**Kick-off: two-post clear-floor hydraulic vehicle lift**

Independent garages that service delivery vans and light trucks need a lift that leaves the floor between the posts free for jacks and trolleys. We expect to sell 600 a year.

**Vehicles**
- Up to 6,800 kg, shared equally by four lifting points. These are 1.2 m apart across the vehicle and 2.0 to 2.8 m apart along it.
- Pads at 210 mm or less when down. At least 1.6 m, without spacers, with the load resting on mechanical locks.
- At least 2.5 m clear to drive through with the arms parked.

**Building**
- Bay 4.5 m wide, controls included. Ceiling 5.6 m; the same lift must also go up under 4.8 m.
- Concrete floor, 19 mm anchors.
- 220 V, 60 Hz, single phase, 20 A fuse.
- Indoors, with water, road salt and oil about.
- No packed piece longer than 3.6 m.

**Working and safety**
- Full rise within 100 s.
- Lock positions no more than 120 mm apart, released on both sides by one person at one post.
- With a burst hose, the load sinks at 0.15 m/s or less.
- A raised arm locks within 60 mm of where the mechanic sets its pad, holds a 2 kN side push there, and frees itself at the floor.
- A tall roof must stop the lift before it meets anything solid.

**Cost:** factory cost under US$3,000.

We have laser and plasma cutting, press brakes to 4 m, saws, lathes, milling, gear cutting, welding and powder coating. Regular suppliers cover castings, forgings, rolled sections, heat treatment, plating, rubber and plastic moulding, springs, hydraulics, wire rope and electrics.

# The design

**What the vehicle asks of the steel**

A vehicle of 6,800 kg weighs 66.7 kN: 33.4 kN on each carriage and 16.7 kN on each pad.

The arm pivots stand 1,466 mm from the lift's centre and 148 mm to each side of the column's middle. The lifting points then need reaches of 1,215 to 1,523 mm. I give the arms 1,094 to 1,686 mm.

**Lines overhead, columns in two lengths**

With the floor clear, ropes, hose and lock cable must cross overhead. A one-piece column to the beam would be 5 m long, against a 3.6 m packing limit. So a lower column ends at 3.2 m, and a 1.98 m outer column sleeves over it and is bolted on. Extra holes let the outer column sit 345 or 790 mm lower for low ceilings.

A rolled mast section would need its own rolls, which 1,200 columns a year do not repay. I fold a lipped channel, 340 x 200 mm, from 10 mm S355. In 8 mm its bends would reach about 265 MPa, a factor of 1.3 to yield where the trade asks about 1.5. The extra 2 mm lies inside and adds 20% to the section modulus, which brings 221 MPa and 1.6. The outer column is 6 mm. The beam is a folded channel in two halves, bolted at a splice.

Six anchors hold each base. Without help from the beam, the load tips a column with 33.4 kN x 0.88 m = 29 kN·m about the base's front edge, about 17 kN on the worst anchor.

**Lifting each carriage directly**

A half-stroke cylinder with chains would be shorter, but it needs twice the force and adds a chain to the load path. The overhead beam already gives height, so I drive each carriage 1:1 over 1,657 mm.

A cylinder with its barrel on the floor would push from its upper end, above 1.65 m, and need a tall carriage. I stand the rod on the base and let the barrel rise. A collar near its lower end lifts the carriage's lowest deck. Oil enters through the hollow rod, so no hose moves.

The bore is 63 mm: 33.4 kN / 3,117 mm² = 107 bar. A 50 mm bore would need 170 bar before friction. An 80 mm bore would need 60% more oil for the same rise. I estimate 155 bar with slider friction and set the relief valve at 190 bar. Two cylinders take 10.3 litres, which 7 l/min delivers in 89 s. A bought 2.2 kW unit, to be ordered for 60 Hz single phase, drives them.

At the top, 1.72 m of the 45/25 mm rod stands free. It buckles at about 128 kN as a pin-ended strut, against 48 kN at 155 bar. A 2 mm orifice in each rod foot limits sinking if a hose bursts.

**Keeping two carriages level**

Cylinders in series would need matched areas and would drift with leakage. Two crossed 8 mm ropes tie the carriages mechanically. Their sheaves have a 136 mm pitch diameter, 17 rope diameters, and run on lined bushes.

**Guiding the carriage**

With pads 0.6 m from the centre, the load hangs 1.05 m from the cylinder: 35 kN·m. Sliders 930 mm apart turn that into 38 kN at top and bottom, about 5 MPa on each loaded block. Greased UHMW polyethylene, sawn from bar, takes this, a quarter of its yield of about 20 MPa, without machined tracks. Each carriage has eight.

**Arms low enough to go under**

The inner arm is 100 x 10 mm square tube. At full reach the pad is 776 mm beyond the outer arm's mouth: 16.7 kN x 776 mm gives about 150 MPa. It slides in 130 x 8 mm tube with a 15 mm band round its mouth. A 12 mm band would reach about 290 MPa; 290 x 12/15 = 232 MPa keeps a factor of 1.5. The pad's top is then 184 mm above the floor.

At the pivot the moment is 28 kN·m. Ears on the low tube alone would see very large forces, so an upright and a sloping strap raise the upper ear. With the ears about 255 mm apart, the force is 110 kN.

**Holding the arms where they are set**

A friction brake would depend on clean surfaces. I use a toothed sector on the arm and a sprung block on the carriage. Teeth 3.1 degrees apart put the nearest mesh within 46 mm of any pad position at full reach. A 2 kN push there puts 47 kN on the teeth and up to 43 kN on the worst of three M16 screws, which shear at about 75 kN. At the floor the block's rod meets the base and lifts the block 21 mm, clear of the sector.

**Locks that cannot be pulled out under load**

A pawl in each column's back catches a ladder on the carriage every 108 mm. The load presses the pawl's tail against the column, so the carriage must rise before the pawl will release. One handle works the near pawl, and a cable over the top works the far one. The top lock is 25 mm below the end of the stroke.

A padded bar under the beam opens a normally closed switch when a roof lifts it. The switch needs up to 28 mm of lift. A 36 mm sleeve would hang only 3 mm below the bar's hangers, and a flat roof over 2.0 m wide would meet them first. So the sleeve is 100 mm thick and hangs 35 mm below them.

**Making it at 600 a year**

The cost target decides the processes. Structural pieces are laser-cut, folded where needed, welded and powder-coated; castings would need patterns. Folds get inside radii of at least one thickness, and holes stay out of the bends. Arms are stock tube. Pins, sheaves and adapters are turned, and most small steel parts are zinc-plated against salt. Pawls, sectors, blocks and arm pins are hardened 42CrMo4. Only the rubber pads and door guards need moulds. Power unit, switch, hoses, ropes, seals and fasteners are bought.

**Putting it together**

1. Weld and coat the structures; build the cylinders.
2. Put each cylinder and its sliders into a carriage, and lower it into its column from the top.
3. Stand and anchor the columns; bolt on the outer columns and the beam.
4. Reeve the ropes, then fit the bottom sheaves and rope guards.
5. Fit locks, cable, lines and covers, then hang the power unit.
6. Pin on the arms, then fill, bleed and load-test.

**Check against the brief**

- Load: to be tested. I estimate 221 MPa in the column's bends and 232 MPa in the band at the arm's mouth at full reach, against a yield of 355. That leaves factors of 1.6 and 1.5, where the trade asks about 1.5. The band's factor is too close to call on an estimate, and small spots at weld ends may pass yield. The band's stress and the welds' fatigue life must be worked out before release.
- Lifting points: met, 1,094 to 1,686 mm of reach.
- Pad heights: met, 184 mm down and 1,816 mm on the top lock.
- Drive-through: met, 2,740 mm between the parked arms' stop screws.
- Bay: met, 4,060 mm with the release handle pulled.
- Ceilings: met, about 5.09 m over the lines, or 4.74 m with the outer columns 345 mm lower, the middle line covers cut down and the rope studs moved to the other decks.
- Clear floor: met, all lines cross overhead. 19 mm anchors: they fit the 22 mm holes, but that the floor holds 17 kN on the worst one isn't shown. Concrete strength, thickness and anchor depth have to be specified for it.
- Packed length: met, 3.2 m.
- Rise: 89 s by calculation, to be tested. Supply: 2.2 kW is 10 A before motor losses; running and starting on a 20 A fuse are to be tested.
- Lock spacing: met, 108 mm. Release from one post: met in layout, handle force to be tested.
- Burst hose: about 0.12 m/s, to be tested.
- Arm locking: freed at the floor. The nearest mesh is within 46 mm, but backlash and the play of block and pin, 0.9 mm at the teeth, can add 21 mm at full reach. So 60 mm isn't shown, and the fits must be closer or the teeth finer. The 2 kN push is to be tested.
- Roof stop: met in layout, also for wide flat roofs. The padding hangs 35 mm below the bar's hangers, and the switch opens within 28 mm of lift. The other 7 mm leave about 0.4 s to stop from 19 mm/s, to be tested.
- Water, salt and oil: coatings, plating and sealed cable pulleys serve this; to be tested.
- Cost: not costed. Folded sheet, stock tube and a bought power unit serve it, but parts and labour must still be added up against the US$3,000.

I accept some weak spots, but not the first. If one pawl stays in, a rope carries about 36 kN of its 57 kN breaking load, the top axles pass yield at their surface, and the beam and its splice come near it. That could drop a vehicle, so axles, beam and splice must be sized to hold a loaded carriage with the trade's usual margin. Ropes that strong would need sheaves too large for the carriage, so a switch on each pawl must instead keep an electric lowering valve shut until both pawls are out. The inner arms slide steel on steel and need grease. A cylinder comes out only with its carriage. Thin hoses let the empty lift down slowly, about four minutes at 20 °C by estimate.

**Stuck pawl**

The model that follows has neither the stronger axles, beam and splice nor the pawl switches and electric lowering valve yet. Both hold up its release, because people work under the load.

design.py (build123d, millimetres) builds the pieces and their assembly, and ends with product, the parts list, where each made piece names the folder of its shop programs. Its other words: bodies: what moves as one, the first standing still; joins: how the copies of a body hold; joints: a tree, each at 0 in the pose drawn; stops: copies that meet at the end of a range; couples: gears, screws, belts and cables; followers: pushed along until they touch; springs: their two ends; cables: drawn only; order: each copy with the way it comes from, and how far; show: about six seconds of the product at work; stands: false if it is held, hung or bolted down; mounted: what a wall, door or bench holds; carries: the load of its use; yearly: how many are made in a year; spec: the ratings, loads, sizes and flows of such a product. Part 1 of 3:

FILE: design.py
"""Two-post clear-floor hydraulic vehicle lift, 6,800 kg.

Each column has its own frame: origin on the floor at the middle of its open face, +x outward.
Column 0 carries the power unit. Carriages, locks and arms have frames within these.
"""
from math import acos, atan2, cos, degrees, hypot, pi, radians, sin, sqrt, tan

from build123d import *


# ---- Columns
SPAN, WIDTH = 3137, 3829  # between the columns; over the bases
COL_D, COL_W, COL_TOP, COL_T, COL_R = 200, 340, 3200, 10, 10  # depth, width, top, wall, inside radius
LIP_Y, LIP_RETURN = 105, 45
NEAR = (-1, 1)  # the side of each column that has the adapters and the lines
BASE_T, BASE_W, BASE_FRONT, BASE_BACK = 20, 520, -90, (WIDTH - SPAN) / 2
ANCHORS = [(75, 205), (296, 228), (316, 80)]  # for 19 mm anchors
FOOT_GUSSET_T, RACK_T, RACK_AT, RACK_PITCH, RACK_HOLE = 8, 25, (180, 212), 56, 36
PLAY, SLIDER_PLAY = 0.5, 1  # a side
OUTER_T, OUTER_Z, OUTER_TOP, OUTER_LIP = 6, 3020, 5000, 110
OUTER_PLAY, SHIM_T = 2.5, 3  # the outer column seats on the back, is free at the sides and shimmed at the lips
OUTER_FRONT, OUTER_BACK = -SHIM_T - OUTER_T, COL_D + OUTER_T
BOLT_Y, SPLICE_Z, BEAM_BOLT_Z = 138, (3045, 3160), (4905, 4975)
SPLICE_PITCH = SPLICE_Z[1] - SPLICE_Z[0]
DROPS = (0, 345, 790)  # height settings; lower ones have the middle covers cut down, the lowest also shorter ropes and no tie plates
TIE_T, STRAP_Z = 4, 3972
LINE_Y, LINE_W, LINE_D, COVER_T = 104, 40, 24, 1.5
LINE_NOTCHES = ((20, 245), (1385, 1555))  # ways in for the hoses and the switch lead
HOSE_D, TRIM_T, TRIM_LEG, TRIM_L, STEP_GUARD = 11.5, 1.5, 8, 12, (34, 30)  # rubber guards the lines at the notches and the columns' step
LINE_COVERS = [(35, 1890, (150, 1000, 1810)), (1892, 3018, (1965, 2480, 2955)), (3022, 4980, (3105, 3990, 4880))]
SUPPORT_Y, SUPPORT_Z, SUPPORT_SCREWS, SUPPORT_T, EYE_D = 138, 5060, (4945, 4980), 2, 38
PORT_Z, FITTING_X = 55, COL_D + 25  # leaves room for a spanner on the hose nuts

# ---- Beam, ropes and shut-off bar
BEAM_W, BEAM_H, BEAM_T, BEAM_R, BEAM_Z, BEAM_END, BEAM_SEAM = 200, 65, 4, 6, 4970, 1430, 105
LAP_X, LAP_BOLTS, LAP_BOLT_Z = (-240, 250), (-175, -35), 36
CHEEK_T, CHEEK_X, CHEEK_Z, APRON_RUN, APRON_T = 6, -183, 4865, 100, 4
ROPE_D, ROPE_X, ROPE_R = 8, 15, 68  # compacted rope that breaks at 57 kN; the sheaves' pitch radius is also the ropes' place across the column
SHEAVE_D, SHEAVE_W, GROOVE_W, BUSH_D, AXLE_D = 150, 25, 9, 28, 25
AXLE_FIT = AXLE_D - 0.04  # f7
TOP_AXLE, LOW_AXLE_Z = (ROPE_X - ROPE_R, 4955), 100
ROPE_GUARD_T, ROPE_GUARD_SCREWS = 4, [(TOP_AXLE[0] + x, BEAM_Z + BEAM_H - 21) for x in (-12, 12)]
STUD_ABOVE, STUD_BELOW, STUD_L = 55, 130, 206  # a rope stud's thread to each side of its deck's face, which takes up 100 mm
LEAD_HOLE = (-85, 26)  # between the bar and the ropes
LUG_T, LUG_GAP = 10, SHEAVE_W + 2
KEEPER_T, KEEPER_OFF, KEEPER_PITCH, KEEPER_GROOVE = 4, 21, 32, 19
TOP_AXLE_L, LOW_AXLE_L = BEAM_W + 2 * CHEEK_T, LUG_GAP + 2 * LUG_T
LONG_SPACER, SHORT_SPACER = 2 * ROPE_R - SHEAVE_W - 1, BEAM_W / 2 - ROPE_R - SHEAVE_W / 2 - 0.5
HANGER_X, HANGER_T, HANGER_BOLT, BAR_DROP, BAR_LIFT = 1005, 4, (-30, 35), 115, 45
BAR_D, BAR_L, FOAM_D, FOAM_L, BAR_PIVOT = 16, 2150, 100, 1790, -HANGER_X - HANGER_T / 2  # the foam hangs 35 below the hangers and ends short of the switch's lead
BAR_PINS, BAR_SWING = (BAR_PIVOT - 4.4, BAR_PIVOT + 4.4), degrees(BAR_LIFT / -BAR_PIVOT / 2)
SWITCH_AT, SWITCH_SCREW, SWITCH_D = (38, -75), (9, 35), 25

# ---- Carriage, from its underside
CARRIAGE_Z, LOWEST_Z, STROKE = 510, 48, 1657
LIFTED = CARRIAGE_Z - LOWEST_Z
BOX, BOX_H, BOX_T, BOX_R, BOX_FRONT = 200, 1070, 8, 12, -53
BOX_X, BOX_BACK = BOX_FRONT + BOX / 2, BOX_FRONT + BOX
LIFT_DECK_Z, LIFT_DECK_T, DECK_T = 205, 20, 12
DECK_Z = (BOX_H - DECK_T - DROPS[1], BOX_H - DECK_T)  # at the middle height the rope studs change decks
WINDOW_W, WINDOWS = 120, ((DECK_Z[0] + 20, 160), (1008, 96))
PAD_T, PAD_L, HOLDER_T, SLIDER_Z = 25, 130, 25, (80, 1010)
SLIDER_L, SLIDER_H, SLIDER_Y = 60, 140, BOX / 2 + PAD_T  # they run in greased tracks
SLIDER_W, SLIDER_OFF = COL_W / 2 - COL_T - SLIDER_PLAY - SLIDER_Y, COL_D / 2 - COL_T - SLIDER_PLAY - SLIDER_L / 2
SLIDER_BEVEL = 6  # clears the column's bend
LADDER_W, LADDER_X, LADDER_Z, LADDER_L, RUNG_PITCH, RUNG_GAP, RUNGS = 120, 186, 200, 1900, 108, 72, 15
RUNG_W = 48  # the pawl still finds its window when the carriage leans on worn sliders
OVERTRAVEL = 25  # of the stroke above the top lock; a pawl's nose needs 13 to swing in or out
PLATE_T, UPPER_Z, PLATE_R, WEB_T, GUSSET_T = 25, 307, 52, 12, 10
SCREW_Y, GUARD_T, GUARD_SEAT, GUARD_Z, GUARD_PITCH = 72, 15, 8, 675, 184
ACCESS_T, ACCESS_Z, ACCESS_PITCH = 3, 1008, 76

# ---- Cylinder, heights at the bottom of its stroke; all but the barrel is inside the carriage
CYL_X, BORE, BARREL_D, ROD_D, ROD_BORE = 85, 63, 73, 45, 25
FOOT_D, FOOT_H, SPIGOT_D, SPIGOT_L, RELIEF_D, RELIEF_W, OIL_WAY = 50, 70, 27, 32, 24, 3.5, 10
GLAND_Z, GLAND_HEAD, GLAND_L, GLAND_THREAD, SLEEVE_D, SLEEVE_L, COLLAR_D = 150, 15, 50, 68, 82, 113, 100
CYL_TOP, CAP_H, CAP_SPIGOT, SOCKET_DEEP, PISTON_H = 2590, 20, 10, 20, 55
SLEEVE_Z, ROD_Z, PISTON_Z = GLAND_Z + GLAND_HEAD, BASE_T + FOOT_H, CYL_TOP - CAP_H - CAP_SPIGOT - PISTON_H
BARREL_Z, COLLAR_Z = SLEEVE_Z + SLEEVE_L - SOCKET_DEEP, LOWEST_Z + LIFT_DECK_Z - SLEEVE_Z
BARREL_L, ROD_L, STOP_L = CYL_TOP - CAP_H - BARREL_Z, PISTON_Z - ROD_Z, 40
PISTON_GROOVES = [(60, 7, 22.2), (57.4, 29, 33.7), (53, 41, 48.4)]  # guide ring, O-ring, U-cup: diameter, from, to
LEAD_IN, LEAD_FLARE = 3, 2  # the tapers that lead the seals in: length, and widening of the diameter; 18 degrees
GLAND_GROOVE, SLEEVE_SEAT = (GLAND_HEAD + LEAD_IN, GLAND_HEAD + LEAD_IN + 4), LEAD_IN + 5  # the O-ring lies past the taper
VENT_Z, GLAND_PINS, PISTON_PINS, PISTON_RECESS = 58, 34, 14, 40
G14, G14_PITCH, PORT_THREAD, PORT_DEEP = 13.16, 1.337, 14, 17  # G1/4 port
ORIFICE = 2  # behind the port; with a burst hose the rated load sinks at 0.12 m/s

# ---- Arms, from the pivot
PIVOT, PIN_D, PIN_FIT, PIN_HEAD, PIN_FLOAT = (-102, 148), 40, 39.6, 55, 0.8
POSE = [(10, 70), (10, 270), (12, 50), (10, 105)]  # swing in teeth, and extension: right near, right far, left near, left far
REACH, EXTENSION = 1094, 592
ARM, ARM_T, ARM_Z, ARM_ROOT, ARM_MOUTH = 130, 8, 0, 75, 910
INNER, INNER_T, INNER_Z, NOSE = 100, 10, 8.3, 28
UPRIGHT_T, EAR_R, EAR_T, ARM_STRAP_T, ARM_STRAP_W, STRAP_LANDS, STRAP_END = 15, 52, 20, 12, 90, 520, 690
ARM_TOP, EAR_TOP, HEEL = ARM_Z + ARM, UPPER_Z - 3 - ARM_STRAP_T, ARM_ROOT - UPRIGHT_T
OVERSWING = degrees(acos(PLATE_R / hypot(HEEL, ARM / 2)) - atan2(ARM / 2, HEEL))  # the upright's edge meets the lower plate
BAND_L, BAND_T, STOP_LUG_L, STOP_LUG_T, WEAR_L, WEAR_T = 80, 15, 30, 6, 44, 12
STOP_X, BAND_Y = ARM_MOUTH - BAND_L / 2, ARM / 2 + PLAY + BAND_T
STOP_TIP, STOP_SCREW_L = INNER / 2 + 1.2, 40  # the screw is run in to the inner arm, backed off and locked
STOP_LUG_X = (STOP_X - 5 - EXTENSION - STOP_LUG_L / 2, ARM_ROOT + 8 + STOP_LUG_L / 2)  # the second pair guides the tail
MODULE, TEETH, BACKLASH, POINT_D, POINT_ANGLE = 1.25, 116, 0.2, 5, 60  # teeth in a full circle; backlash on each piece
TOOTH, PITCH_R, POINT_DEEP = 360 / TEETH, MODULE * TEETH / 2, POINT_D / 2 / tan(radians(POINT_ANGLE / 2))
SECTOR_T, SECTOR_Z, SECTOR_SCREW, SECTOR_BOLTS = 20, PLATE_T + EAR_T, 16, [(34, 42), (-36, 0), (34, -42)]
LOCK_ROD_D, LOCK_ROD_FIT, LOCK_ROD_R, LOCK_ROD_ANGLE, LOCK_LIFT, FLOOR_LIFT = 25, 25.5, 96, -75, 24, 21
SECTOR_GAPS = [(i + 0.5) * TOOTH for i in range(27, 70)]
BLOCK_GAPS = [LOCK_ROD_ANGLE + (i + 0.5) * TOOTH for i in range(-6, 6)]
BLOCK_T, BLOCK_SIDE, BLOCK_PLAY, GUIDE_L, GUIDE_W, GUIDE_T = 25, 27.5, 0.3, 40, 50, 25  # a lifted block stays between its guides
BLOCK_SCREW = (6, 35)  # passes a cross hole in the rod, and tightens on the far side of the block's bore
BLOCK_SCREW_X = sqrt(LOCK_ROD_FIT ** 2 - BLOCK_SCREW[0] ** 2) / 2 - BLOCK_SCREW[1]
ROD_COIL, ROD_COILS, ROD_SPRING_FREE = (31, 2.2), 28, 270  # presses with 12 N
ROD_BELOW, ROD_ABOVE, RING_Z, RING_R = LOWEST_Z - BASE_T + FLOOR_LIFT, UPPER_Z + PLATE_T + 30, UPPER_Z + PLATE_T + 20, 22
SPRING_Z = SECTOR_Z + PLAY + BLOCK_T
BLOCK_Z = SPRING_Z - BLOCK_T / 2
ADAPTER_D, ADAPTERS, SOCKET_D, STEM_D, STEM_L = 50, (127, 38, 64), 35, 34.6, 24
SOCKET_L = INNER - 2 * INNER_T - 1
DISC_D, DISC_T, RUBBER_D, RUBBER_T, RUBBER_SEAT, PAD_SCREW_R = 126, 12, 114, 16, 7, 36

# ---- Locks, from the pawl's pin; inside the covers
LOCK_X, LOCK_Z, LOCK_PLATE_T, RELEASE = 245, 1950, 10, 30
LOCK_FACE = COL_D + LOCK_PLATE_T - LOCK_X
PAWL_T, PAWL_NOSE, PAWL_SLOT, CAM_T, LOCK_LUG_Y, LOCK_LUG_T = 25, (-78, 100), (30, 18, 124), 8, 38, 15
CAM_Y, PULLEY_Y = PAWL_T / 2 + PLAY, LOCK_LUG_Y + LOCK_LUG_T
TOE = ((LOCK_FACE + 30 * sin(radians(RELEASE))) / cos(radians(RELEASE)), -30)  # meets the plate when released
COIL_R, COIL_WIRE, COIL_PITCH, COIL_TURNS, COIL_LEAD, LONG_LEG = 19, 3, 3.1, 3, 55, 66
PAWL_SPRING_Y, CAM_SPRING_Y = -PAWL_T / 2 - 5, LOCK_LUG_Y - 2.2
DRIVE_Z, PAWL_PEG_X, CAM_PEG_X, PEG_D = COIL_R + COIL_WIRE / 2 + 4, 32, 58, 8
PAWL_PEG_L = 50  # reaches to the lug, so that the spring's leg can't slide off it
SHORT_LEG = (-LOCK_FACE - (COIL_R + COIL_WIRE / 2) * sin(radians(COIL_LEAD))) / cos(radians(COIL_LEAD))
LOCK_LUG_BACK, LOCK_PIN_D, LOCK_PIN_L = 28, 24.8, 2 * (LOCK_LUG_Y + LOCK_LUG_T)
LOCK_SPACERS = (LOCK_LUG_Y - PAWL_T / 2 - PLAY, LOCK_LUG_Y - CAM_Y - CAM_T - PLAY)
HANDLE_D, HANDLE_L, HANDLE_FROM, HANDLE_ANGLE, KNOB_THREAD, KNOB_DEEP = 16, 290, 26, 35, 12, 20
HANDLE_Y = CAM_Y + CAM_T + HANDLE_D / 2
HOOD_W, HOOD_Z, HOOD_SCREW_Y, HOOD_SCREW_Z = 124, (1903, 2205), 73, (1925, 2183)
HOOD_D = (135, 125)  # the off side's cover is deep enough for the same lock
PULLEY_R, PULLEY_W, LOW_PULLEY, TOP_PULLEY = 12, 10, (46, -28), (255, 5070)
CABLE_Y, CAM_PEG_L, CABLE_SCREW = PULLEY_Y - PULLEY_W / 2, 56, (4, 8)
CAM_PEG_Y = CABLE_Y + 1 + CABLE_SCREW[1]
LOW_BRACKET_T, BRACKET_T, BRACKET_Y, BRACKET_SCREWS = 6, 4, 72, (4945, 4975)

# ---- Power unit, from the motor's axis
UNIT_X, UNIT_Y, MOUNT_Z, MOUNT_D, MOUNT_T, MOUNT_BOLT, MOTOR_FOOT = 125, -305, 1685, 40, 5, (75, 50), 8
TANK_NECK, MOUNT_H, EARTH_AT = (0, -75, 1354), 200, (70, 25)
MOTOR_Z, MANIFOLD_Z, TANK_Z, BOX_FACE, BUTTON_Z, LEVER_AT = 1500, 1425, 690, -160, 1613, (30, -85, 1465)

FLOOR = (Align.CENTER, Align.CENTER, Align.MIN)
HUNG = (Align.CENTER, Align.CENTER, Align.MAX)
X, Y, Z = Vector(1, 0, 0), Vector(0, 1, 0), Vector(0, 0, 1)
SIDES = (1, -1)


# ================================================================ Features
def polar(r, angle):
    return r * cos(radians(angle)), r * sin(radians(angle))


def both(*points):
    """The points, and their mirror images across the x axis."""
    return [*points, *[(x, -y, *r) for x, y, *r in reversed(points)]]


def aim(point, way):
    """A place whose z points along way."""
    return Plane(point, z_dir=way).location


def outline(*corners, mode=Mode.ADD):
    """A closed outline in the open sketch; a corner is (x, y) or (x, y, radius)."""
    with BuildSketch(mode=Mode.PRIVATE) as shape:
        Polygon(*[c[:2] for c in corners], align=None)
        for x, y, r in (c for c in corners if len(c) == 3):
            fillet(shape.vertices().sort_by_distance((x, y, 0))[0], r)
    add(shape.sketch, mode=mode)


def folded(t, r, *line):
    """The section of a folded sheet, inside radius r, that lies to the left of a line."""
    p = [Vector(q) for q in line]
    left = [Z.cross(b - a).normalized() for a, b in zip(p, p[1:])]
    near, far = [], []
    for q, a, b in zip(p, [left[0], *left], [*left, left[-1]]):
        turn, s = a.cross(b).Z, q + (a + b) * t / (1 + a.dot(b))
        near.append((q.X, q.Y, r + t * (turn > 0))[:3 if turn else 2])
        far.append((s.X, s.Y, r + t * (turn < 0))[:3 if turn else 2])
    outline(*near, *reversed(far))


def holes(d, *points):
    with Locations(*points):
        Circle(d / 2, mode=Mode.SUBTRACT)


def drill(d, way, *points, reach=12):
    """Holes along way, reach to either side of each point."""
    with Locations(*[aim(p, way) for p in points]):
        Cylinder(d / 2, 2 * reach, mode=Mode.SUBTRACT)


def half_section(*steps):
    """The half section of a turned piece, from (diameter, z) points."""
    outline(*[(d / 2, z) for d, z in steps])


def groove(d, z0, z1, outside):
    return (outside, z0), (d, z0), (d, z1), (outside, z1)


def make_tube(d, bore, length):
    with BuildPart() as tube:
        Cylinder(d / 2, length, align=FLOOR)
        Hole(bore / 2)
    return tube.part


def make_flat(length, width, t, *bores):
    """A rectangular plate about its middle; each bore is (d, points)."""
    with BuildPart() as flat:
        with BuildSketch():
            RectangleRounded(length, width, 3)
            for d, points in bores:
                holes(d, *points)
        extrude(amount=t)
    return flat.part


def make_gusset(t, *corners):
    with BuildPart() as gusset:
        with BuildSketch():
            outline(*corners)
        extrude(amount=t)
    return gusset.part


# ================================================================ Columns
def make_column(near):
    with BuildPart() as column:
        with BuildSketch(Plane.XY.offset(BASE_T)):
            folded(COL_T, COL_R, *both((LIP_RETURN, -LIP_Y), (0, -LIP_Y), (0, -COL_W / 2), (COL_D, -COL_W / 2)))
        extrude(amount=COL_TOP - BASE_T)
        with BuildSketch(Plane.YZ.offset(COL_D)):  # for the pawl and the oil fitting
            pawl_slot(LOCK_Z)
            with Locations((0, PORT_Z)):
                Circle(15)
        extrude(amount=-COL_T, mode=Mode.SUBTRACT)
        drill(13.5, X, *[(x, s * BOLT_Y, z) for x in (0, COL_D) for s in SIDES for z in SPLICE_Z])
        drill(9, X, *[(COL_D, near * LINE_Y, LINE_COVERS[2][2][0] - drop) for drop in DROPS])  # clear a screw's tip
        drill(6, X, *[(COL_D, near * LINE_Y, z) for z in LINE_COVERS[0][2] + LINE_COVERS[1][2]],
              *[(COL_D, s * HOOD_SCREW_Y, z) for s in SIDES for z in HOOD_SCREW_Z])
    return column.part


def pawl_slot(z):
    width, low, high = PAWL_SLOT
    outline(*[(s * width / 2, z + h, 4) for s, h in ((1, low), (1, high), (-1, high), (-1, low))])


def make_base():
    with BuildPart() as base:
        with BuildSketch():
            outline(*both((BASE_BACK, BASE_W / 2, 10), (130, BASE_W / 2, 60), (BASE_FRONT, COL_W / 2, 10)))
            holes(22, *both(*ANCHORS))
        extrude(amount=BASE_T)
    return base.part


def make_foot_gusset():
    return make_gusset(FOOT_GUSSET_T, (20, 0), (288, 0), (288, 55), (COL_D, 220), (20, 220))


def make_rack():
    return make_flat(2 * RACK_PITCH + 10, 60, RACK_T, (RACK_HOLE, [(s * RACK_PITCH / 2, 0) for s in SIDES]))


def make_seat():  # locates the cylinder's foot
    return make_tube(FOOT_D + 21, FOOT_D + 1, 10)


def make_sheave_lug():
    with BuildPart() as lug:
        with BuildSketch():
            outline((-38, BASE_T - LOW_AXLE_Z), (38, BASE_T - LOW_AXLE_Z), (38, 40, 8), (-38, 40, 8))
            holes(AXLE_D + 0.3, (0, 0))
            holes(6, *[(s * KEEPER_PITCH / 2, -KEEPER_OFF) for s in SIDES])
        extrude(amount=LUG_T)
    return lug.part


def make_unit_mount():
    with BuildPart() as mount:
        with BuildSketch(Plane.YZ):
            folded(MOUNT_T, MOUNT_T, *both((MOUNT_D, MOUNT_H / 2), (0, MOUNT_H / 2)))
        extrude(amount=92, both=True)
        drill(9, Y, *[(a * MOUNT_BOLT[0], 0, b * MOUNT_BOLT[1]) for a in SIDES for b in SIDES])
        drill(5, Z, (*EARTH_AT, MOUNT_H / 2))  # earth point, kept bare of paint
    return mount.part


def make_outer_column():
    y = COL_W / 2 + OUTER_PLAY + OUTER_T
    with BuildPart() as column:
        with BuildSketch(Plane.XY.offset(OUTER_Z)):
            folded(OUTER_T, COL_R + COL_T, *both((OUTER_FRONT, -OUTER_LIP), (OUTER_FRONT, -y), (OUTER_BACK, -y)))
        extrude(amount=OUTER_TOP - OUTER_Z)
        drill(13.5, X, *[(0, s * BOLT_Y, z) for s in SIDES for z in BEAM_BOLT_Z],
              *[(x, s * BOLT_Y, z + drop) for x in (0, COL_D) for s in SIDES for z in SPLICE_Z for drop in DROPS])
        drill(6, X, *[(COL_D, s * LINE_Y, z) for s in SIDES for z in LINE_COVERS[2][2]],
              *[(COL_D, s * SUPPORT_Y, z) for s in SIDES for z in SUPPORT_SCREWS],
              *[(COL_D, BRACKET_Y, z) for z in BRACKET_SCREWS])
    return column.part


def make_cross_strap():
    return make_flat(244, 50, TIE_T)


def make_tie_plate():
    return make_flat(2 * BOLT_Y + 36, SPLICE_PITCH + 36, TIE_T, (13.5, both(*[(s * BOLT_Y, SPLICE_PITCH / 2) for s in SIDES])))


def make_shim():  # slides up between the lips, so that the bolts clamp them solid
    return make_flat(28, SPLICE_PITCH + 36, SHIM_T, (13.5, both((0, SPLICE_PITCH / 2))))


def make_line_cover(n):
    low, high, screws = LINE_COVERS[n]
    with BuildPart() as cover:
        with BuildSketch(Plane.XY.offset(low)):
            folded(COVER_T, 2, *both((0, -LINE_W / 2), (LINE_D, -LINE_W / 2)))
        extrude(amount=high - low)
        drill(6.6, X, *[(LINE_D, 0, z) for z in screws])
        if n == 0:
            with BuildSketch(Plane.XZ):
                for z0, z1 in LINE_NOTCHES:
                    with Locations((0, (z0 + z1) / 2)):
                        RectangleRounded(2 * (LINE_D - 6), z1 - z0, 5)
            extrude(amount=LINE_W, both=True, mode=Mode.SUBTRACT)
    return cover.part

def make_line_spacer():
    return make_tube(10, 6.4, LINE_D - COVER_T)


def make_hose_support():
    with BuildPart() as support:
        with BuildSketch():
            with Locations((0, 10)):
                RectangleRounded(26, SUPPORT_Z - SUPPORT_SCREWS[0] + 25, 3, align=(Align.CENTER, Align.MAX))
            Circle(EYE_D / 2 + 6)
            holes(EYE_D, (0, 0))
            holes(6.6, *[(0, z - SUPPORT_Z) for z in SUPPORT_SCREWS])
        extrude(amount=SUPPORT_T)
    return support.part

# ================================================================ Beam
def make_channel(x0, x1, inset=0):
    """A length of the beam; with an inset, the splice that lies inside it and drops in from above, its flanges set to suit."""
    y = BEAM_W / 2 - inset
    with BuildPart() as beam:
        with BuildSketch(Plane.YZ.offset(x0)):
            folded(BEAM_T, BEAM_R, (-y, BEAM_H), (-y, inset), (y, inset), (y, BEAM_H))
        extrude(amount=x1 - x0)
        if x0 < 0:
            drill(13.5, Y, *[(x, s * y, LAP_BOLT_Z) for x in LAP_BOLTS for s in SIDES])
            drill(13.5, Z, *[(x, 0, 0) for x in LAP_BOLTS])
        if not inset:
            drill(9, Z, *[((HANGER_X + HANGER_BOLT[0]) * (1 if x0 > 0 else -1), s * HANGER_BOLT[1], 0) for s in SIDES])
        if x0 > 0:
            drill(16, Z, (HANGER_X + LEAD_HOLE[0], LEAD_HOLE[1], 0))  # M16 x 1.5 for the lead's gland
    return beam.part


def make_long_beam():
    return make_channel(-BEAM_END, BEAM_SEAM)


def make_short_beam():
    return make_channel(BEAM_SEAM, BEAM_END)


def make_splice():
    return make_channel(*LAP_X, BEAM_T)


def make_cheek(side):
    y, top = side * BEAM_W / 2, BEAM_Z + BEAM_H
    with BuildPart() as cheek:
        with BuildSketch(Plane.XY.offset(CHEEK_Z)):
            folded(CHEEK_T, 8, *[(CHEEK_X, y), (OUTER_FRONT, y), (OUTER_FRONT, side * (BOLT_Y + 22))][::side])
        extrude(amount=top - CHEEK_Z)
        with BuildSketch(Plane.XZ):
            outline((CHEEK_X, BEAM_Z), (CHEEK_X, CHEEK_Z), (CHEEK_X + APRON_RUN, CHEEK_Z))
        extrude(amount=BEAM_W, both=True, mode=Mode.SUBTRACT)
        drill(13.5, X, *[(OUTER_FRONT, side * BOLT_Y, z) for z in BEAM_BOLT_Z])
        drill(AXLE_D + 0.3, Y, (TOP_AXLE[0], y, TOP_AXLE[1]))
        drill(6.6, Y, *[(x, y, z) for x, z in ROPE_GUARD_SCREWS])
        if side < 0:
            drill(6, Y, *[(TOP_AXLE[0] - KEEPER_OFF, y, TOP_AXLE[1] + s * KEEPER_PITCH / 2) for s in SIDES])
    return cheek.part


def make_apron():
    return make_flat(hypot(APRON_RUN, BEAM_Z - CHEEK_Z) - 10, BEAM_W, APRON_T)


def make_rope_guard():  # screwed in over the ropes; keeps them in the top sheaves and the hose off them
    y, top = BEAM_W / 2, BEAM_Z + BEAM_H + ROPE_GUARD_T
    with BuildPart() as guard:
        with BuildSketch(Plane.YZ.offset(TOP_AXLE[0])):
            folded(ROPE_GUARD_T, ROPE_GUARD_T, (y, top - 36), (y, top), (-y, top), (-y, top - 36))
        extrude(amount=22, both=True)
        drill(6, Y, *[(x, s * y, z) for x, z in ROPE_GUARD_SCREWS for s in SIDES])
    return guard.part


def make_sheave():
    w = SHEAVE_W / 2
    with BuildPart() as sheave:
        with BuildSketch(Plane.XZ):
            half_section((BUSH_D, -w), (SHEAVE_D - 2, -w), (SHEAVE_D, 1 - w), (SHEAVE_D, w - 1), (SHEAVE_D - 2, w), (BUSH_D, w))
            with Locations((SHEAVE_D / 2, 0)):
                SlotOverall(SHEAVE_D - 2 * ROPE_R + ROPE_D, GROOVE_W, mode=Mode.SUBTRACT)
        revolve(axis=Axis.Z)
    return sheave.part


def make_axle(length):
    """The keeper's groove lies just above z = 0."""
    d = AXLE_FIT
    with BuildPart() as axle:
        with BuildSketch(Plane.XZ):
            half_section((0, -length), (d - 2, -length), (d, 1 - length), *groove(KEEPER_GROOVE, 0, KEEPER_T + 0.6, d),
                         (d, 8), (d - 2, 9), (0, 9))
        revolve(axis=Axis.Z)
    return axle.part


def make_keeper():
    return make_flat(KEEPER_PITCH + 20, 22, KEEPER_T, (6.6, [(s * KEEPER_PITCH / 2, 0) for s in SIDES]))


def make_spacer(length):
    return make_tube(32, AXLE_D + 1, length)


def make_hanger(lift):
    """The bar tilts in the hole of one hanger and rises in the slot of the other, which carries the switch."""
    with BuildPart() as hanger:
        with BuildSketch(Plane.XZ):
            folded(HANGER_T, HANGER_T, (HANGER_T, -150), (HANGER_T, 0), (-48, 0))
        extrude(amount=55, both=True)
        with BuildSketch(Plane.YZ):
            outline((-55, 0), (-55, -100, 20), (-22, -130, 15), (22, -130, 15), (55, -100, 20), (55, 0))
            with Locations((0, lift / 2 - BAR_DROP + 0.2)):
                SlotOverall(BAR_D + lift + 0.6, BAR_D + 0.4, rotation=90, mode=Mode.SUBTRACT)
        extrude(amount=60, both=True, mode=Mode.INTERSECT)
        drill(9, Z, *[(HANGER_BOLT[0], s * HANGER_BOLT[1], 0) for s in SIDES])
        if lift:
            drill(4, X, *[(0, SWITCH_AT[0] + s * SWITCH_SCREW[0], SWITCH_AT[1] + SWITCH_SCREW[1]) for s in SIDES])
    return hanger.part


def make_bar():  # bar and end pins are one tube
    with BuildPart() as bar:
        Cylinder(BAR_D / 2, BAR_L)
        Hole(BAR_D / 2 - 2)
        drill(4, Y, *[(0, 0, z) for z in BAR_PINS])
    return bar.part


def make_foam():
    return make_tube(FOAM_D, BAR_D - 1, FOAM_L)


# ================================================================ Carriage
def shell_section():
    folded(BOX_T, BOX_R, *both((0, BOX / 2), (-BOX / 2, BOX / 2)))


def make_front_shell():
    with BuildPart() as shell:
        with BuildSketch():
            shell_section()
        extrude(amount=BOX_H)
        with BuildSketch(Plane.YZ.offset(-BOX / 2)):  # windows to the rope nuts
            for z, high in WINDOWS:
                with Locations((0, z)):
                    RectangleRounded(WINDOW_W, high, 10)
        extrude(amount=BOX_T, mode=Mode.SUBTRACT)
        drill(6, X, *[(-BOX / 2, y, z) for y, z in GUARD_SCREWS + ACCESS_SCREWS])
    return shell.part


def make_back_shell():  # the box is closed by a second channel
    with BuildPart() as shell:
        with BuildSketch():
            shell_section()
        extrude(amount=BOX_H)
        with BuildSketch(Plane.YZ.offset(-BOX / 2)):  # clears the oil fitting
            RectangleRounded(50, 70, 10)
        extrude(amount=BOX_T, mode=Mode.SUBTRACT)
    return shell.part


def make_deck(t, bore, spare=False):
    """The spare hole lets two ropes pass each other when their studs have changed decks."""
    with BuildPart() as deck:
        with BuildSketch():
            RectangleRounded(BOX - 2 * BOX_T, BOX - 2 * BOX_T, BOX_R)
            holes(bore, (CYL_X - BOX_X, 0))
            holes(21, *both((ROPE_X - BOX_X, ROPE_R)), *[(ROPE_X - BOX_X - 32, ROPE_R)] * spare)
        extrude(amount=t)
    return deck.part


def make_ladder():
    first = LOCK_Z + PAWL_NOSE[1] - (LOWEST_Z + STROKE - OVERTRAVEL) - LADDER_Z - RUNG_GAP / 2
    with BuildPart() as ladder:
        with BuildSketch():
            folded(BOX_T, BOX_R, *both((BOX_BACK - LADDER_X, -LADDER_W / 2), (0, -LADDER_W / 2)))
        extrude(amount=LADDER_L)
        with BuildSketch(Plane.YZ):
            with Locations(*[(0, first + i * RUNG_PITCH) for i in range(RUNGS)]):
                RectangleRounded(RUNG_W, RUNG_GAP, 4)
        extrude(amount=-BOX_T, mode=Mode.SUBTRACT)
    return ladder.part


def make_slider_pad():
    return make_flat(PAD_L, SLIDER_H + 56, PAD_T)


def make_slider_holder():  # welded along its top and bottom edges, clear of the sliders
    x, y = SLIDER_OFF - SLIDER_L / 2, SLIDER_H / 2 + PLAY
    return make_gusset(HOLDER_T, *both((x, y), (70, y), (70, y + 18), (-70, y + 18), (-70, y), (-x, y)))


def slider_section():
    x, y = SLIDER_L / 2, SLIDER_W / 2
    return [(x, -y), (x, y - SLIDER_BEVEL), (x - SLIDER_BEVEL, y), (-x, y), (-x, -y)]


def make_slider():
    with BuildPart() as slider:
        with BuildSketch():
            outline(*slider_section())
        extrude(amount=SLIDER_H / 2, both=True)
    return slider.part


def make_arm_plate(*front):
    with BuildPart() as plate:
        with BuildSketch():
            outline(*both((BOX_FRONT, BOX / 2, BOX_R + BOX_T), (-22, BOX / 2), (-22, PIVOT[1] + PLATE_R, 5), *front))
            holes(PIN_D, *both(PIVOT))
            holes(LOCK_ROD_FIT, *both(LOCK_ROD_AT))
        extrude(amount=PLATE_T)
    return plate.part


def make_lower_plate():
    return make_arm_plate((PIVOT[0] - PLATE_R, PIVOT[1] + PLATE_R, PLATE_R))


def make_upper_plate():
    return make_arm_plate((-175, PIVOT[1] + PLATE_R, 60), (-175, 100, 40), (-150, 70, 20))


def make_carriage_web():
    return make_flat(85, UPPER_Z - PLATE_T, WEB_T)


def make_carriage_gusset():
    return make_gusset(GUSSET_T, (-22, 0), (-22, 85), (BOX_FRONT, 85), (-150, 10), (-150, 0))


def make_guard():
    with BuildPart() as guard:
        with BuildSketch():
            RectangleRounded(340, 450, 5)
        extrude(amount=GUARD_T)
        with BuildSketch(Plane.XY.offset(GUARD_T)):
            with Locations(Rot(0, 0, 45)):
                with GridLocations(0, GUARD_PITCH / 4, 1, 11):
                    Rectangle(600, 8)
        extrude(amount=-2, mode=Mode.SUBTRACT)
        with Locations(*[(y, z - GUARD_Z, GUARD_T) for y, z in GUARD_SCREWS]):
            CounterBoreHole(3.3, 7, GUARD_T - GUARD_SEAT)
    return guard.part


def make_access_cover():
    return make_flat(2 * SCREW_Y + 18, ACCESS_PITCH + 30, ACCESS_T, (6.6, [(y, z - ACCESS_Z) for y, z in ACCESS_SCREWS]))


# ================================================================ Cylinder
def spigot(z, way):
    """The M27 x 2 end that screws into the rod, with thread locker; an O-ring lies in its relief."""
    return [(d, z + way * h) for d, h in ((RELIEF_D, 0), (RELIEF_D, RELIEF_W), (SPIGOT_D, RELIEF_W),
                                          (SPIGOT_D, SPIGOT_L - 1.5), (SPIGOT_D - 3, SPIGOT_L), (OIL_WAY, SPIGOT_L))]


def make_barrel():
    """Honed tube; the taper in its mouth leads the piston's seals in."""
    with BuildPart() as barrel:
        with BuildSketch(Plane.XZ):
            half_section((BORE + LEAD_FLARE, 0), (BARREL_D, 0), (BARREL_D, BARREL_L), (BORE, BARREL_L), (BORE, LEAD_IN))
        revolve(axis=Axis.Z)
    return barrel.part


def make_cap():
    with BuildPart() as cap:
        with BuildSketch(Plane.XZ):
            half_section((10, -CAP_SPIGOT), (BORE - 2.3, -CAP_SPIGOT), (BORE - 0.3, 1 - CAP_SPIGOT), (BORE - 0.3, 0), (BARREL_D, 0),
                         (BARREL_D, CAP_H - 2), (BARREL_D - 4, CAP_H), (10, CAP_H))
        revolve(axis=Axis.Z)
    return cap.part


def make_sleeve():
    """Its collar carries the lift deck; the taper in its mouth leads the gland's O-ring in."""
    socket = SLEEVE_L - SOCKET_DEEP
    with BuildPart() as sleeve:
        with BuildSketch(Plane.XZ):
            half_section((SLEEVE_D, 0), *groove(COLLAR_D, COLLAR_Z - 15, COLLAR_Z, SLEEVE_D), (SLEEVE_D, SLEEVE_L),
                         (BARREL_D + 0.2, SLEEVE_L), (BARREL_D + 0.2, socket), (GLAND_THREAD - 2, socket), (GLAND_THREAD - 2, 44),
                         (GLAND_THREAD + 1, 44), (GLAND_THREAD + 1, 40), (GLAND_THREAD, 40), (GLAND_THREAD, SLEEVE_SEAT),
                         (GLAND_THREAD + 1, SLEEVE_SEAT), (GLAND_THREAD + 1, LEAD_IN), (GLAND_THREAD + 1 + LEAD_FLARE, 0))
        revolve(axis=Axis.Z)
        drill(4, X, (SLEEVE_D / 2, 0, VENT_Z))
    return sleeve.part


def make_gland():
    with BuildPart() as gland:
        with BuildSketch(Plane.XZ):
            half_section((53, 0), (SLEEVE_D - 2, 0), (SLEEVE_D, 1), (SLEEVE_D, GLAND_HEAD), (GLAND_THREAD, GLAND_HEAD),
                         *groove(GLAND_THREAD - 4, *GLAND_GROOVE, GLAND_THREAD), (GLAND_THREAD, GLAND_L - 1.5), (GLAND_THREAD - 3, GLAND_L),
                         (ROD_D + 0.2, GLAND_L), (ROD_D + 0.2, 6), (53, 6))
        revolve(axis=Axis.Z)
        drill(6, Z, *[(0, s * GLAND_PINS, 0) for s in SIDES], reach=8)  # for a pin spanner
    return gland.part


def make_rod():
    with BuildPart() as rod:
        with BuildSketch(Plane.XZ):
            end = [(ROD_D, 0), (RELIEF_D + 6, 0), (RELIEF_D + 4, 1), (RELIEF_D + 4, 4), (SPIGOT_D, 4), (SPIGOT_D, 38), (ROD_BORE, 38)]
            half_section(*end, *[(d, ROD_L - z) for d, z in reversed(end)])
        revolve(axis=Axis.Z)
    return rod.part


def make_piston():
    d = BORE - 0.3
    with BuildPart() as piston:
        with BuildSketch(Plane.XZ):
            half_section(*reversed(spigot(0, -1)), (d - 2, 0), (d, 1), *[p for g in PISTON_GROOVES for p in groove(*g, d)],
                         (d, PISTON_H - 1), (d - 2, PISTON_H), (PISTON_RECESS, PISTON_H), (PISTON_RECESS, PISTON_H - 2), (OIL_WAY, PISTON_H - 2))
        revolve(axis=Axis.Z)
        drill(6, Z, *[(0, s * PISTON_PINS, PISTON_H) for s in SIDES], reach=10)  # for a pin spanner
    return piston.part


def make_foot():
    port = PORT_Z - BASE_T
    with BuildPart() as foot:
        with BuildSketch(Plane.XZ):
            half_section((0, 0), (FOOT_D - 2, 0), (FOOT_D, 1), (FOOT_D, FOOT_H), *spigot(FOOT_H, 1), (OIL_WAY, port - 8), (0, port - 11))
        revolve(axis=Axis.Z)
        for d, deep in ((G14, PORT_THREAD), (11.8, PORT_DEEP), (ORIFICE, FOOT_D / 2)):
            drill(d, X, (FOOT_D / 2, 0, port), reach=deep)
    return foot.part


def make_stop_collar():  # ends the stroke while a long piece of rod still steadies the barrel
    return make_tube(ROD_D + 10, ROD_D + 0.4, STOP_L)


# ================================================================ Arms
def square_tube(size, t, z):
    with Locations((0, z + size / 2)):
        RectangleRounded(size, size, 2 * t)
        RectangleRounded(size - 2 * t, size - 2 * t, t, mode=Mode.SUBTRACT)


def make_outer_arm():
    with BuildPart() as arm:
        with BuildSketch(Plane.YZ.offset(ARM_ROOT)):
            square_tube(ARM, ARM_T, ARM_Z)
        extrude(amount=ARM_MOUTH - ARM_ROOT)
        drill(11, Y, (STOP_X, ARM / 2, ARM_Z + ARM / 2))
    return arm.part


def ear(end):
    Circle(EAR_R)
    outline(*both((end, ARM / 2), (32, ARM / 2), polar(EAR_R, 105)))
    holes(PIN_D, (0, 0))


def make_upright():
    with BuildPart() as upright:
        with BuildSketch(Plane.XZ):
            folded(UPRIGHT_T, 24, (ARM_ROOT, ARM_Z), (ARM_ROOT, EAR_TOP), (-EAR_R, EAR_TOP))
        extrude(amount=ARM / 2, both=True)
        with BuildSketch():
            ear(ARM_ROOT)
        extrude(amount=EAR_TOP, mode=Mode.INTERSECT)
    return upright.part


def make_lower_ear():
    with BuildPart() as lower:
        with BuildSketch():
            ear(HEEL)
            holes(SECTOR_SCREW, *SECTOR_BOLTS)
        extrude(amount=EAR_T)
    return lower.part


def make_arm_strap():
    w = ARM_STRAP_W / 2
    with BuildPart() as strap:
        with BuildSketch(Plane.XZ):
            folded(ARM_STRAP_T, 36, (-w, EAR_TOP), (ARM_ROOT, EAR_TOP), (STRAP_LANDS, ARM_TOP), (STRAP_END, ARM_TOP))
        extrude(amount=w, both=True)
        with BuildSketch():
            with Locations(((STRAP_END - w) / 2, 0)):
                SlotOverall(STRAP_END + w, ARM_STRAP_W)
            holes(PIN_D, (0, 0))
        extrude(amount=UPPER_Z, mode=Mode.INTERSECT)
    return strap.part


def make_arm_web():
    high = EAR_TOP - ARM_TOP
    slope = high / (STRAP_LANDS - ARM_ROOT)
    return make_gusset(WEB_T, (0, 0), (70, 0), (70, high - 70 * slope), (12, high - 12 * slope), (0, high - 16))


def make_band():
    y = BAND_Y
    with BuildPart() as band:
        with BuildSketch(Plane.YZ):
            folded(BAND_T, 2 * ARM_T, (-y, ARM - 15), (-y, -BAND_T), (y, -BAND_T), (y, ARM - 15))
        extrude(amount=BAND_L / 2, both=True)
        drill(10, Y, (0, y, ARM / 2), reach=BAND_T)
    return band.part


def make_inner_arm():
    with BuildPart() as arm:
        with BuildSketch(Plane.YZ.offset(ARM_ROOT)):
            square_tube(INNER, INNER_T, INNER_Z)
        extrude(amount=REACH + NOSE - ARM_ROOT)
        drill(SOCKET_D, Z, (REACH, 0, INNER_Z + INNER))
    return arm.part


def make_socket():
    return make_tube(ADAPTER_D + 1, SOCKET_D, SOCKET_L)


def make_wear_pad():  # greased, bears next to the outer arm's corners; weld fills the flares under its edges
    return make_flat(WEAR_L, ARM - 4 * ARM_T - 2, WEAR_T)


def make_stop_lug():
    return make_flat(STOP_LUG_L, 36, STOP_LUG_T)


def make_arm_pin(d=PIN_FIT):
    top, tip = UPPER_Z + PLATE_T, PIN_FIT - 3
    with BuildPart() as pin:
        with BuildSketch(Plane.XZ):  # groove for a DIN 471 ring, 40 mm
            half_section((0, -10), (tip, -10), (d, (d - tip) / 2 - 10), *groove(37.5, -PIN_FLOAT - 1.85, -PIN_FLOAT, d), (d, top), (PIN_HEAD, top),
                         (PIN_HEAD, top + 7), (PIN_HEAD - 2, top + 8), (0, top + 8))
        revolve(axis=Axis.Z)
    return pin.part


def tooth_gap(side):
    """The gap between two outer teeth (side 1) or inner teeth (-1), on the x axis; flanks of 20 degrees."""
    return both(*[(PITCH_R + side * h * MODULE, MODULE * (pi / 4 + h * tan(radians(20))) + BACKLASH / 2) for h in (1.5, -1.25)])


def make_teeth(blank, t, side, gaps):
    """A cone sunk into both ends of each gap points the teeth, so that block and sector find their mesh."""
    with BuildPart() as toothed:
        add(blank)
        with BuildSketch():
            with Locations(*[Rot(0, 0, a) for a in gaps]):
                Polygon(*tooth_gap(side)[::side], align=None)
        extrude(amount=t, both=True, mode=Mode.SUBTRACT)
        with Locations(*[aim((*polar(PITCH_R, a), s * t / 2), Z * -s) for a in gaps for s in SIDES]):
            Cone(POINT_D / 2, 0, POINT_DEEP, align=FLOOR, mode=Mode.SUBTRACT)
    return toothed.part

def make_sector_blank():
    """A ring round the arm's pin, flat where it faces the upright; its screws are loosened to set the mesh."""
    with BuildPart() as sector:
        with BuildSketch():
            Circle(PITCH_R + MODULE)
            outline((0, 0), polar(3 * PITCH_R, SECTOR_GAPS[0]), polar(3 * PITCH_R, SECTOR_GAPS[-1]), mode=Mode.INTERSECT)
            Circle(PITCH_R - 2 * MODULE)
            split(bisect_by=Plane.YZ.offset(HEEL - 8), keep=Keep.BOTTOM)
            holes(PIN_D + 1, (0, 0))
            holes(SECTOR_SCREW + 1, *SECTOR_BOLTS)
        extrude(amount=SECTOR_T / 2, both=True)
    return sector.part


def make_sector():
    return make_teeth(make_sector_blank(), SECTOR_T, 1, SECTOR_GAPS)

def make_block_blank():
    """About the arm's pin; it slides in a pocket of the carriage's front and two guides, which take the load from its rod."""
    rod, (_, y0), (x1, y1) = polar(LOCK_ROD_R, LOCK_ROD_ANGLE), *[polar(PITCH_R + 3, a) for a in (BLOCK_GAPS[0], BLOCK_GAPS[-1])]
    left, right, back = rod[0] - BLOCK_SIDE, BOX_FRONT - BLOCK_PLAY - PIVOT[0], WEB_T / 2 + GUIDE_T + BLOCK_PLAY - PIVOT[1]
    with BuildPart() as block:
        with BuildSketch():
            outline((0, 0), (left, y0), (left, back, 3), (right, back, 8), (right, y1, 3), (x1, y1))
            Circle(PITCH_R - MODULE, mode=Mode.SUBTRACT)
            holes(LOCK_ROD_FIT, rod)
        extrude(amount=BLOCK_T / 2, both=True)
    return block.part


def make_lock_block():
    with BuildPart() as block:
        add(make_teeth(make_block_blank(), BLOCK_T, -1, BLOCK_GAPS))
        drill(BLOCK_SCREW[0], X, Vector(polar(LOCK_ROD_R, LOCK_ROD_ANGLE)) - X * BLOCK_SIDE, reach=BLOCK_SIDE)
    return block.part


def make_block_guide():
    with BuildPart() as guide:
        Box(GUIDE_L, GUIDE_W, GUIDE_T, align=(Align.CENTER, Align.MIN, Align.MIN))
        drill(7, X, (0, BLOCK_Z - PLATE_T, GUIDE_T / 2), reach=GUIDE_L)  # the block's screw goes in through here
    return guide.part


def make_lock_rod():
    d, top = LOCK_ROD_D, UPPER_Z + PLATE_T
    with BuildPart() as rod:
        with BuildSketch(Plane.XZ):  # grooves for DIN 471 rings, 25 mm
            half_section((0, -ROD_BELOW), (d - 3, -ROD_BELOW), (d, 1.5 - ROD_BELOW), *groove(23.9, -LOCK_LIFT - 1.3, -LOCK_LIFT, d),
                         *groove(23.9, top, top + 1.3, d), (d, ROD_ABOVE - 1.5), (d - 3, ROD_ABOVE), (0, ROD_ABOVE))
        revolve(axis=Axis.Z)
        drill(BLOCK_SCREW[0] + 0.2, X, (0, 0, BLOCK_Z), reach=d)
        drill(6, Y, (0, 0, RING_Z), reach=d)
    return rod.part


def make_rod_spring():
    return make_tube(ROD_COIL[0], ROD_COIL[0] - 2 * ROD_COIL[1], UPPER_Z - SPRING_Z)


def make_adapter(length):
    with BuildPart() as adapter:
        with BuildSketch(Plane.XZ):
            half_section((0, -STEM_L), (STEM_D - 3, -STEM_L), (STEM_D, 1.5 - STEM_L), (STEM_D, 0), (ADAPTER_D - 2, 0), (ADAPTER_D, 1),
                         (ADAPTER_D, length - 1), (ADAPTER_D - 2, length), (SOCKET_D, length), (SOCKET_D, length - STEM_L - 1),
                         (0, length - STEM_L - 1))
        revolve(axis=Axis.Z)
    return adapter.part


def make_pad_stem():
    with BuildPart() as stem:
        Cylinder(STEM_D / 2, STEM_L + DISC_T - 4, align=FLOOR)
        chamfer(stem.edges().filter_by(GeomType.CIRCLE), 1.5)
    return stem.part


def make_pad_disc():
    with BuildPart() as disc:
        with BuildSketch():
            Circle(DISC_D / 2)
            holes(SOCKET_D, (0, 0))
            holes(6, *PAD_SCREWS)
        extrude(amount=DISC_T)
    return disc.part


def make_rubber_pad():
    with BuildPart() as pad:
        Cylinder(RUBBER_D / 2, RUBBER_T, align=FLOOR)
        fillet(pad.edges().group_by(Axis.Z)[-1], 2)
        with BuildSketch(Plane.XY.offset(RUBBER_T)):  # tread
            Circle(PAD_SCREW_R + 2)
            Circle(PAD_SCREW_R - 2, mode=Mode.SUBTRACT)
            with PolarLocations(RUBBER_D / 4, 6, start_angle=30):
                Rectangle(RUBBER_D / 2 + 2, 4)
            Circle(12)
        extrude(amount=-3, mode=Mode.SUBTRACT)
        with Locations(*[(*p, RUBBER_T) for p in PAD_SCREWS]):
            CounterBoreHole(3.3, 7, RUBBER_T - RUBBER_SEAT)
    return pad.part


# ================================================================ Locks
def make_lock_plate():
    with BuildPart() as plate:
        with BuildSketch():
            outline((-58, -40, 3), (58, -40, 3), (58, 185, 3), (-58, 185, 3))
            width, low, high = PAWL_SLOT
            with Locations((0, (low + high) / 2)):
                RectangleRounded(width, high - low, 4, mode=Mode.SUBTRACT)
        extrude(amount=LOCK_PLATE_T)
    return plate.part


def make_lock_lug():
    with BuildPart() as lug:
        with BuildSketch():
            outline((LOCK_FACE, -32), (LOCK_LUG_BACK, -32, 18), (LOCK_LUG_BACK, 18, 20), (LOCK_FACE, 70))
            holes(AXLE_D, (0, 0))
        extrude(amount=LOCK_LUG_T / 2, both=True)
        drill(8, X, (20, 0, 0))
    return lug.part


def make_pawl():
    """The nose carries a rung, the tail bears on the lock plate, the cam's peg pushes the heel down."""
    (x, z), heel = PAWL_NOSE, DRIVE_Z - PEG_D / 2
    with BuildPart() as pawl:
        with BuildSketch():
            outline(TOE, (25, -30, 20), (70, 2, 5), (70, heel, 3), (44, heel, 3), (-12, 160, 5), (LOCK_FACE, 160),
                    (LOCK_FACE, 132), (-26, 126, 5), (-26, z, 6), (x, z), (x, z - 10), (-30, 22, 20))
            holes(AXLE_D, (0, 0))
            holes(PEG_D, (PAWL_PEG_X, DRIVE_Z))
        extrude(amount=PAWL_T / 2, both=True)
    return pawl.part


def make_cam():
    with BuildPart() as cam:
        with BuildSketch():
            outline(TOE, (20, -30, 20), (72, 14, 10), (62, 58, 30), (LOCK_FACE, 58), (LOCK_FACE, 44), (-28, 30, 10))
            holes(AXLE_D, (0, 0))
            holes(PEG_D, (CAM_PEG_X, DRIVE_Z))
        extrude(amount=CAM_T)
    return cam.part


def make_cam_peg():
    """The release cable is drawn through the cross hole to take up its slack, and pinched by a set screw in the end."""
    with BuildPart() as peg:
        Cylinder(PEG_D / 2, CAM_PEG_L, align=FLOOR)
        drill(CABLE_SCREW[0], Z, (0, 0, 0), reach=12)
        drill(2.5, Y, (0, 0, CAM_PEG_Y - CABLE_Y))
    return peg.part


def make_lock_pin():
    with BuildPart() as pin:
        Cylinder(LOCK_PIN_D / 2, LOCK_PIN_L)
        chamfer(pin.edges().filter_by(GeomType.CIRCLE), 1)
    return pin.part


def make_lock_spring():
    """The long leg, at z = 0, lifts a peg; the short one bears on the lock plate."""
    high = (COIL_TURNS + COIL_LEAD / 360) * COIL_PITCH
    root = Vector(*polar(COIL_R, 90 + COIL_LEAD), high)
    with BuildPart() as spring:
        with BuildSketch(Plane.XZ):
            with Locations((COIL_R, high / 2)):
                SlotOverall(high + COIL_WIRE + 0.1, COIL_WIRE + 0.1, rotation=90)
        revolve(axis=Axis.Z)
        with Locations(aim((0, COIL_R, 0), X)):
            Cylinder(COIL_WIRE / 2, LONG_LEG, align=FLOOR)
        with Locations(aim(root, (*polar(1, 180 + COIL_LEAD), 0))):
            Cylinder(COIL_WIRE / 2, SHORT_LEG, align=FLOOR)
    return spring.part


def make_handle():
    d, m, shoulder = HANDLE_D, KNOB_THREAD, HANDLE_L - KNOB_DEEP
    with BuildPart() as handle:
        with BuildSketch(Plane.XZ):  # M12 for the knob
            half_section((0, 0), (d - 2, 0), (d, 1), (d, shoulder), *groove(9.4, shoulder, shoulder + 3, m)[1:], (m, HANDLE_L - 1.5),
                         (m - 3, HANDLE_L), (0, HANDLE_L))
        revolve(axis=Axis.Z)
    return handle.part


def make_hood(deep, slotted):
    low, high = HOOD_Z
    with BuildPart() as hood:
        with BuildSketch(Plane.XY.offset(low)):
            folded(COVER_T, COVER_T, *both((COVER_T, -HOOD_SCREW_Y - 9), (COVER_T, -HOOD_W / 2), (deep, -HOOD_W / 2)))
        extrude(amount=high - low)
        drill(6.6, X, *[(0, s * HOOD_SCREW_Y, z) for s in SIDES for z in HOOD_SCREW_Z])
        if slotted:
            with BuildSketch(Plane.YZ.offset(deep)):
                with Locations((HANDLE_Y, low)):
                    SlotOverall(280, HANDLE_D + 4, rotation=90)
            extrude(amount=-COVER_T, mode=Mode.SUBTRACT)
    return hood.part


def make_low_bracket():
    x, z = LOW_PULLEY
    with BuildPart() as bracket:
        with BuildSketch():
            outline((LOCK_FACE, z - 11), (x + 11, z - 11, 10), (x + 11, z + 11, 10), (LOCK_FACE, z + 11))
            holes(6, LOW_PULLEY)
        extrude(amount=LOW_BRACKET_T)
    return bracket.part


def make_top_bracket():
    (x, z), low = TOP_PULLEY, BRACKET_SCREWS[0] - 12
    with BuildPart() as bracket:
        with BuildSketch(Plane.XY.offset(low)):
            folded(BRACKET_T, BRACKET_T, (OUTER_BACK, BRACKET_Y + 12), (OUTER_BACK, PULLEY_Y), (x + 30, PULLEY_Y))
        extrude(amount=z + 30 - low)
        with BuildSketch(Plane.XZ):
            outline((OUTER_BACK, low), (OUTER_BACK + 28, low), (OUTER_BACK + 32, 4990), (x + 20, z + 14, 8), (x - 8, z + 14, 8),
                    (OUTER_BACK + 12, 4990), (OUTER_BACK, 4990))
        extrude(amount=-100, mode=Mode.INTERSECT)
        drill(6.6, X, *[(OUTER_BACK, BRACKET_Y, h) for h in BRACKET_SCREWS])
        drill(6.6, Y, (x, PULLEY_Y, z))
    return bracket.part


# ================================================================ Bought parts
def make_screw(d, length, head, high):
    """Socket screw; a head lower than d is a button head."""
    with BuildPart() as screw:
        Cylinder(head / 2, high, align=FLOOR)
        fillet(screw.edges().group_by(Axis.Z)[-1], 0.8 * high if high < d else 0.1 * d)
        Cylinder(d / 2, length, align=HUNG)
        with BuildSketch(Plane.XY.offset(high)):
            RegularPolygon(0.33 * d, 6)
        extrude(amount=-high / 2, mode=Mode.SUBTRACT)
    return screw.part


def make_hexagon(d, flats, high, flange=0, length=0):
    """A nut or, with a length, a bolt."""
    with BuildPart() as part:
        with BuildSketch():
            RegularPolygon(flats / 2, 6, major_radius=False)
        extrude(amount=high)
        if flange:
            Cylinder(flange / 2, 0.15 * d, align=FLOOR)
        if length:
            Cylinder(d / 2, length, align=HUNG)
        else:
            Hole(d / 2)
    return part.part
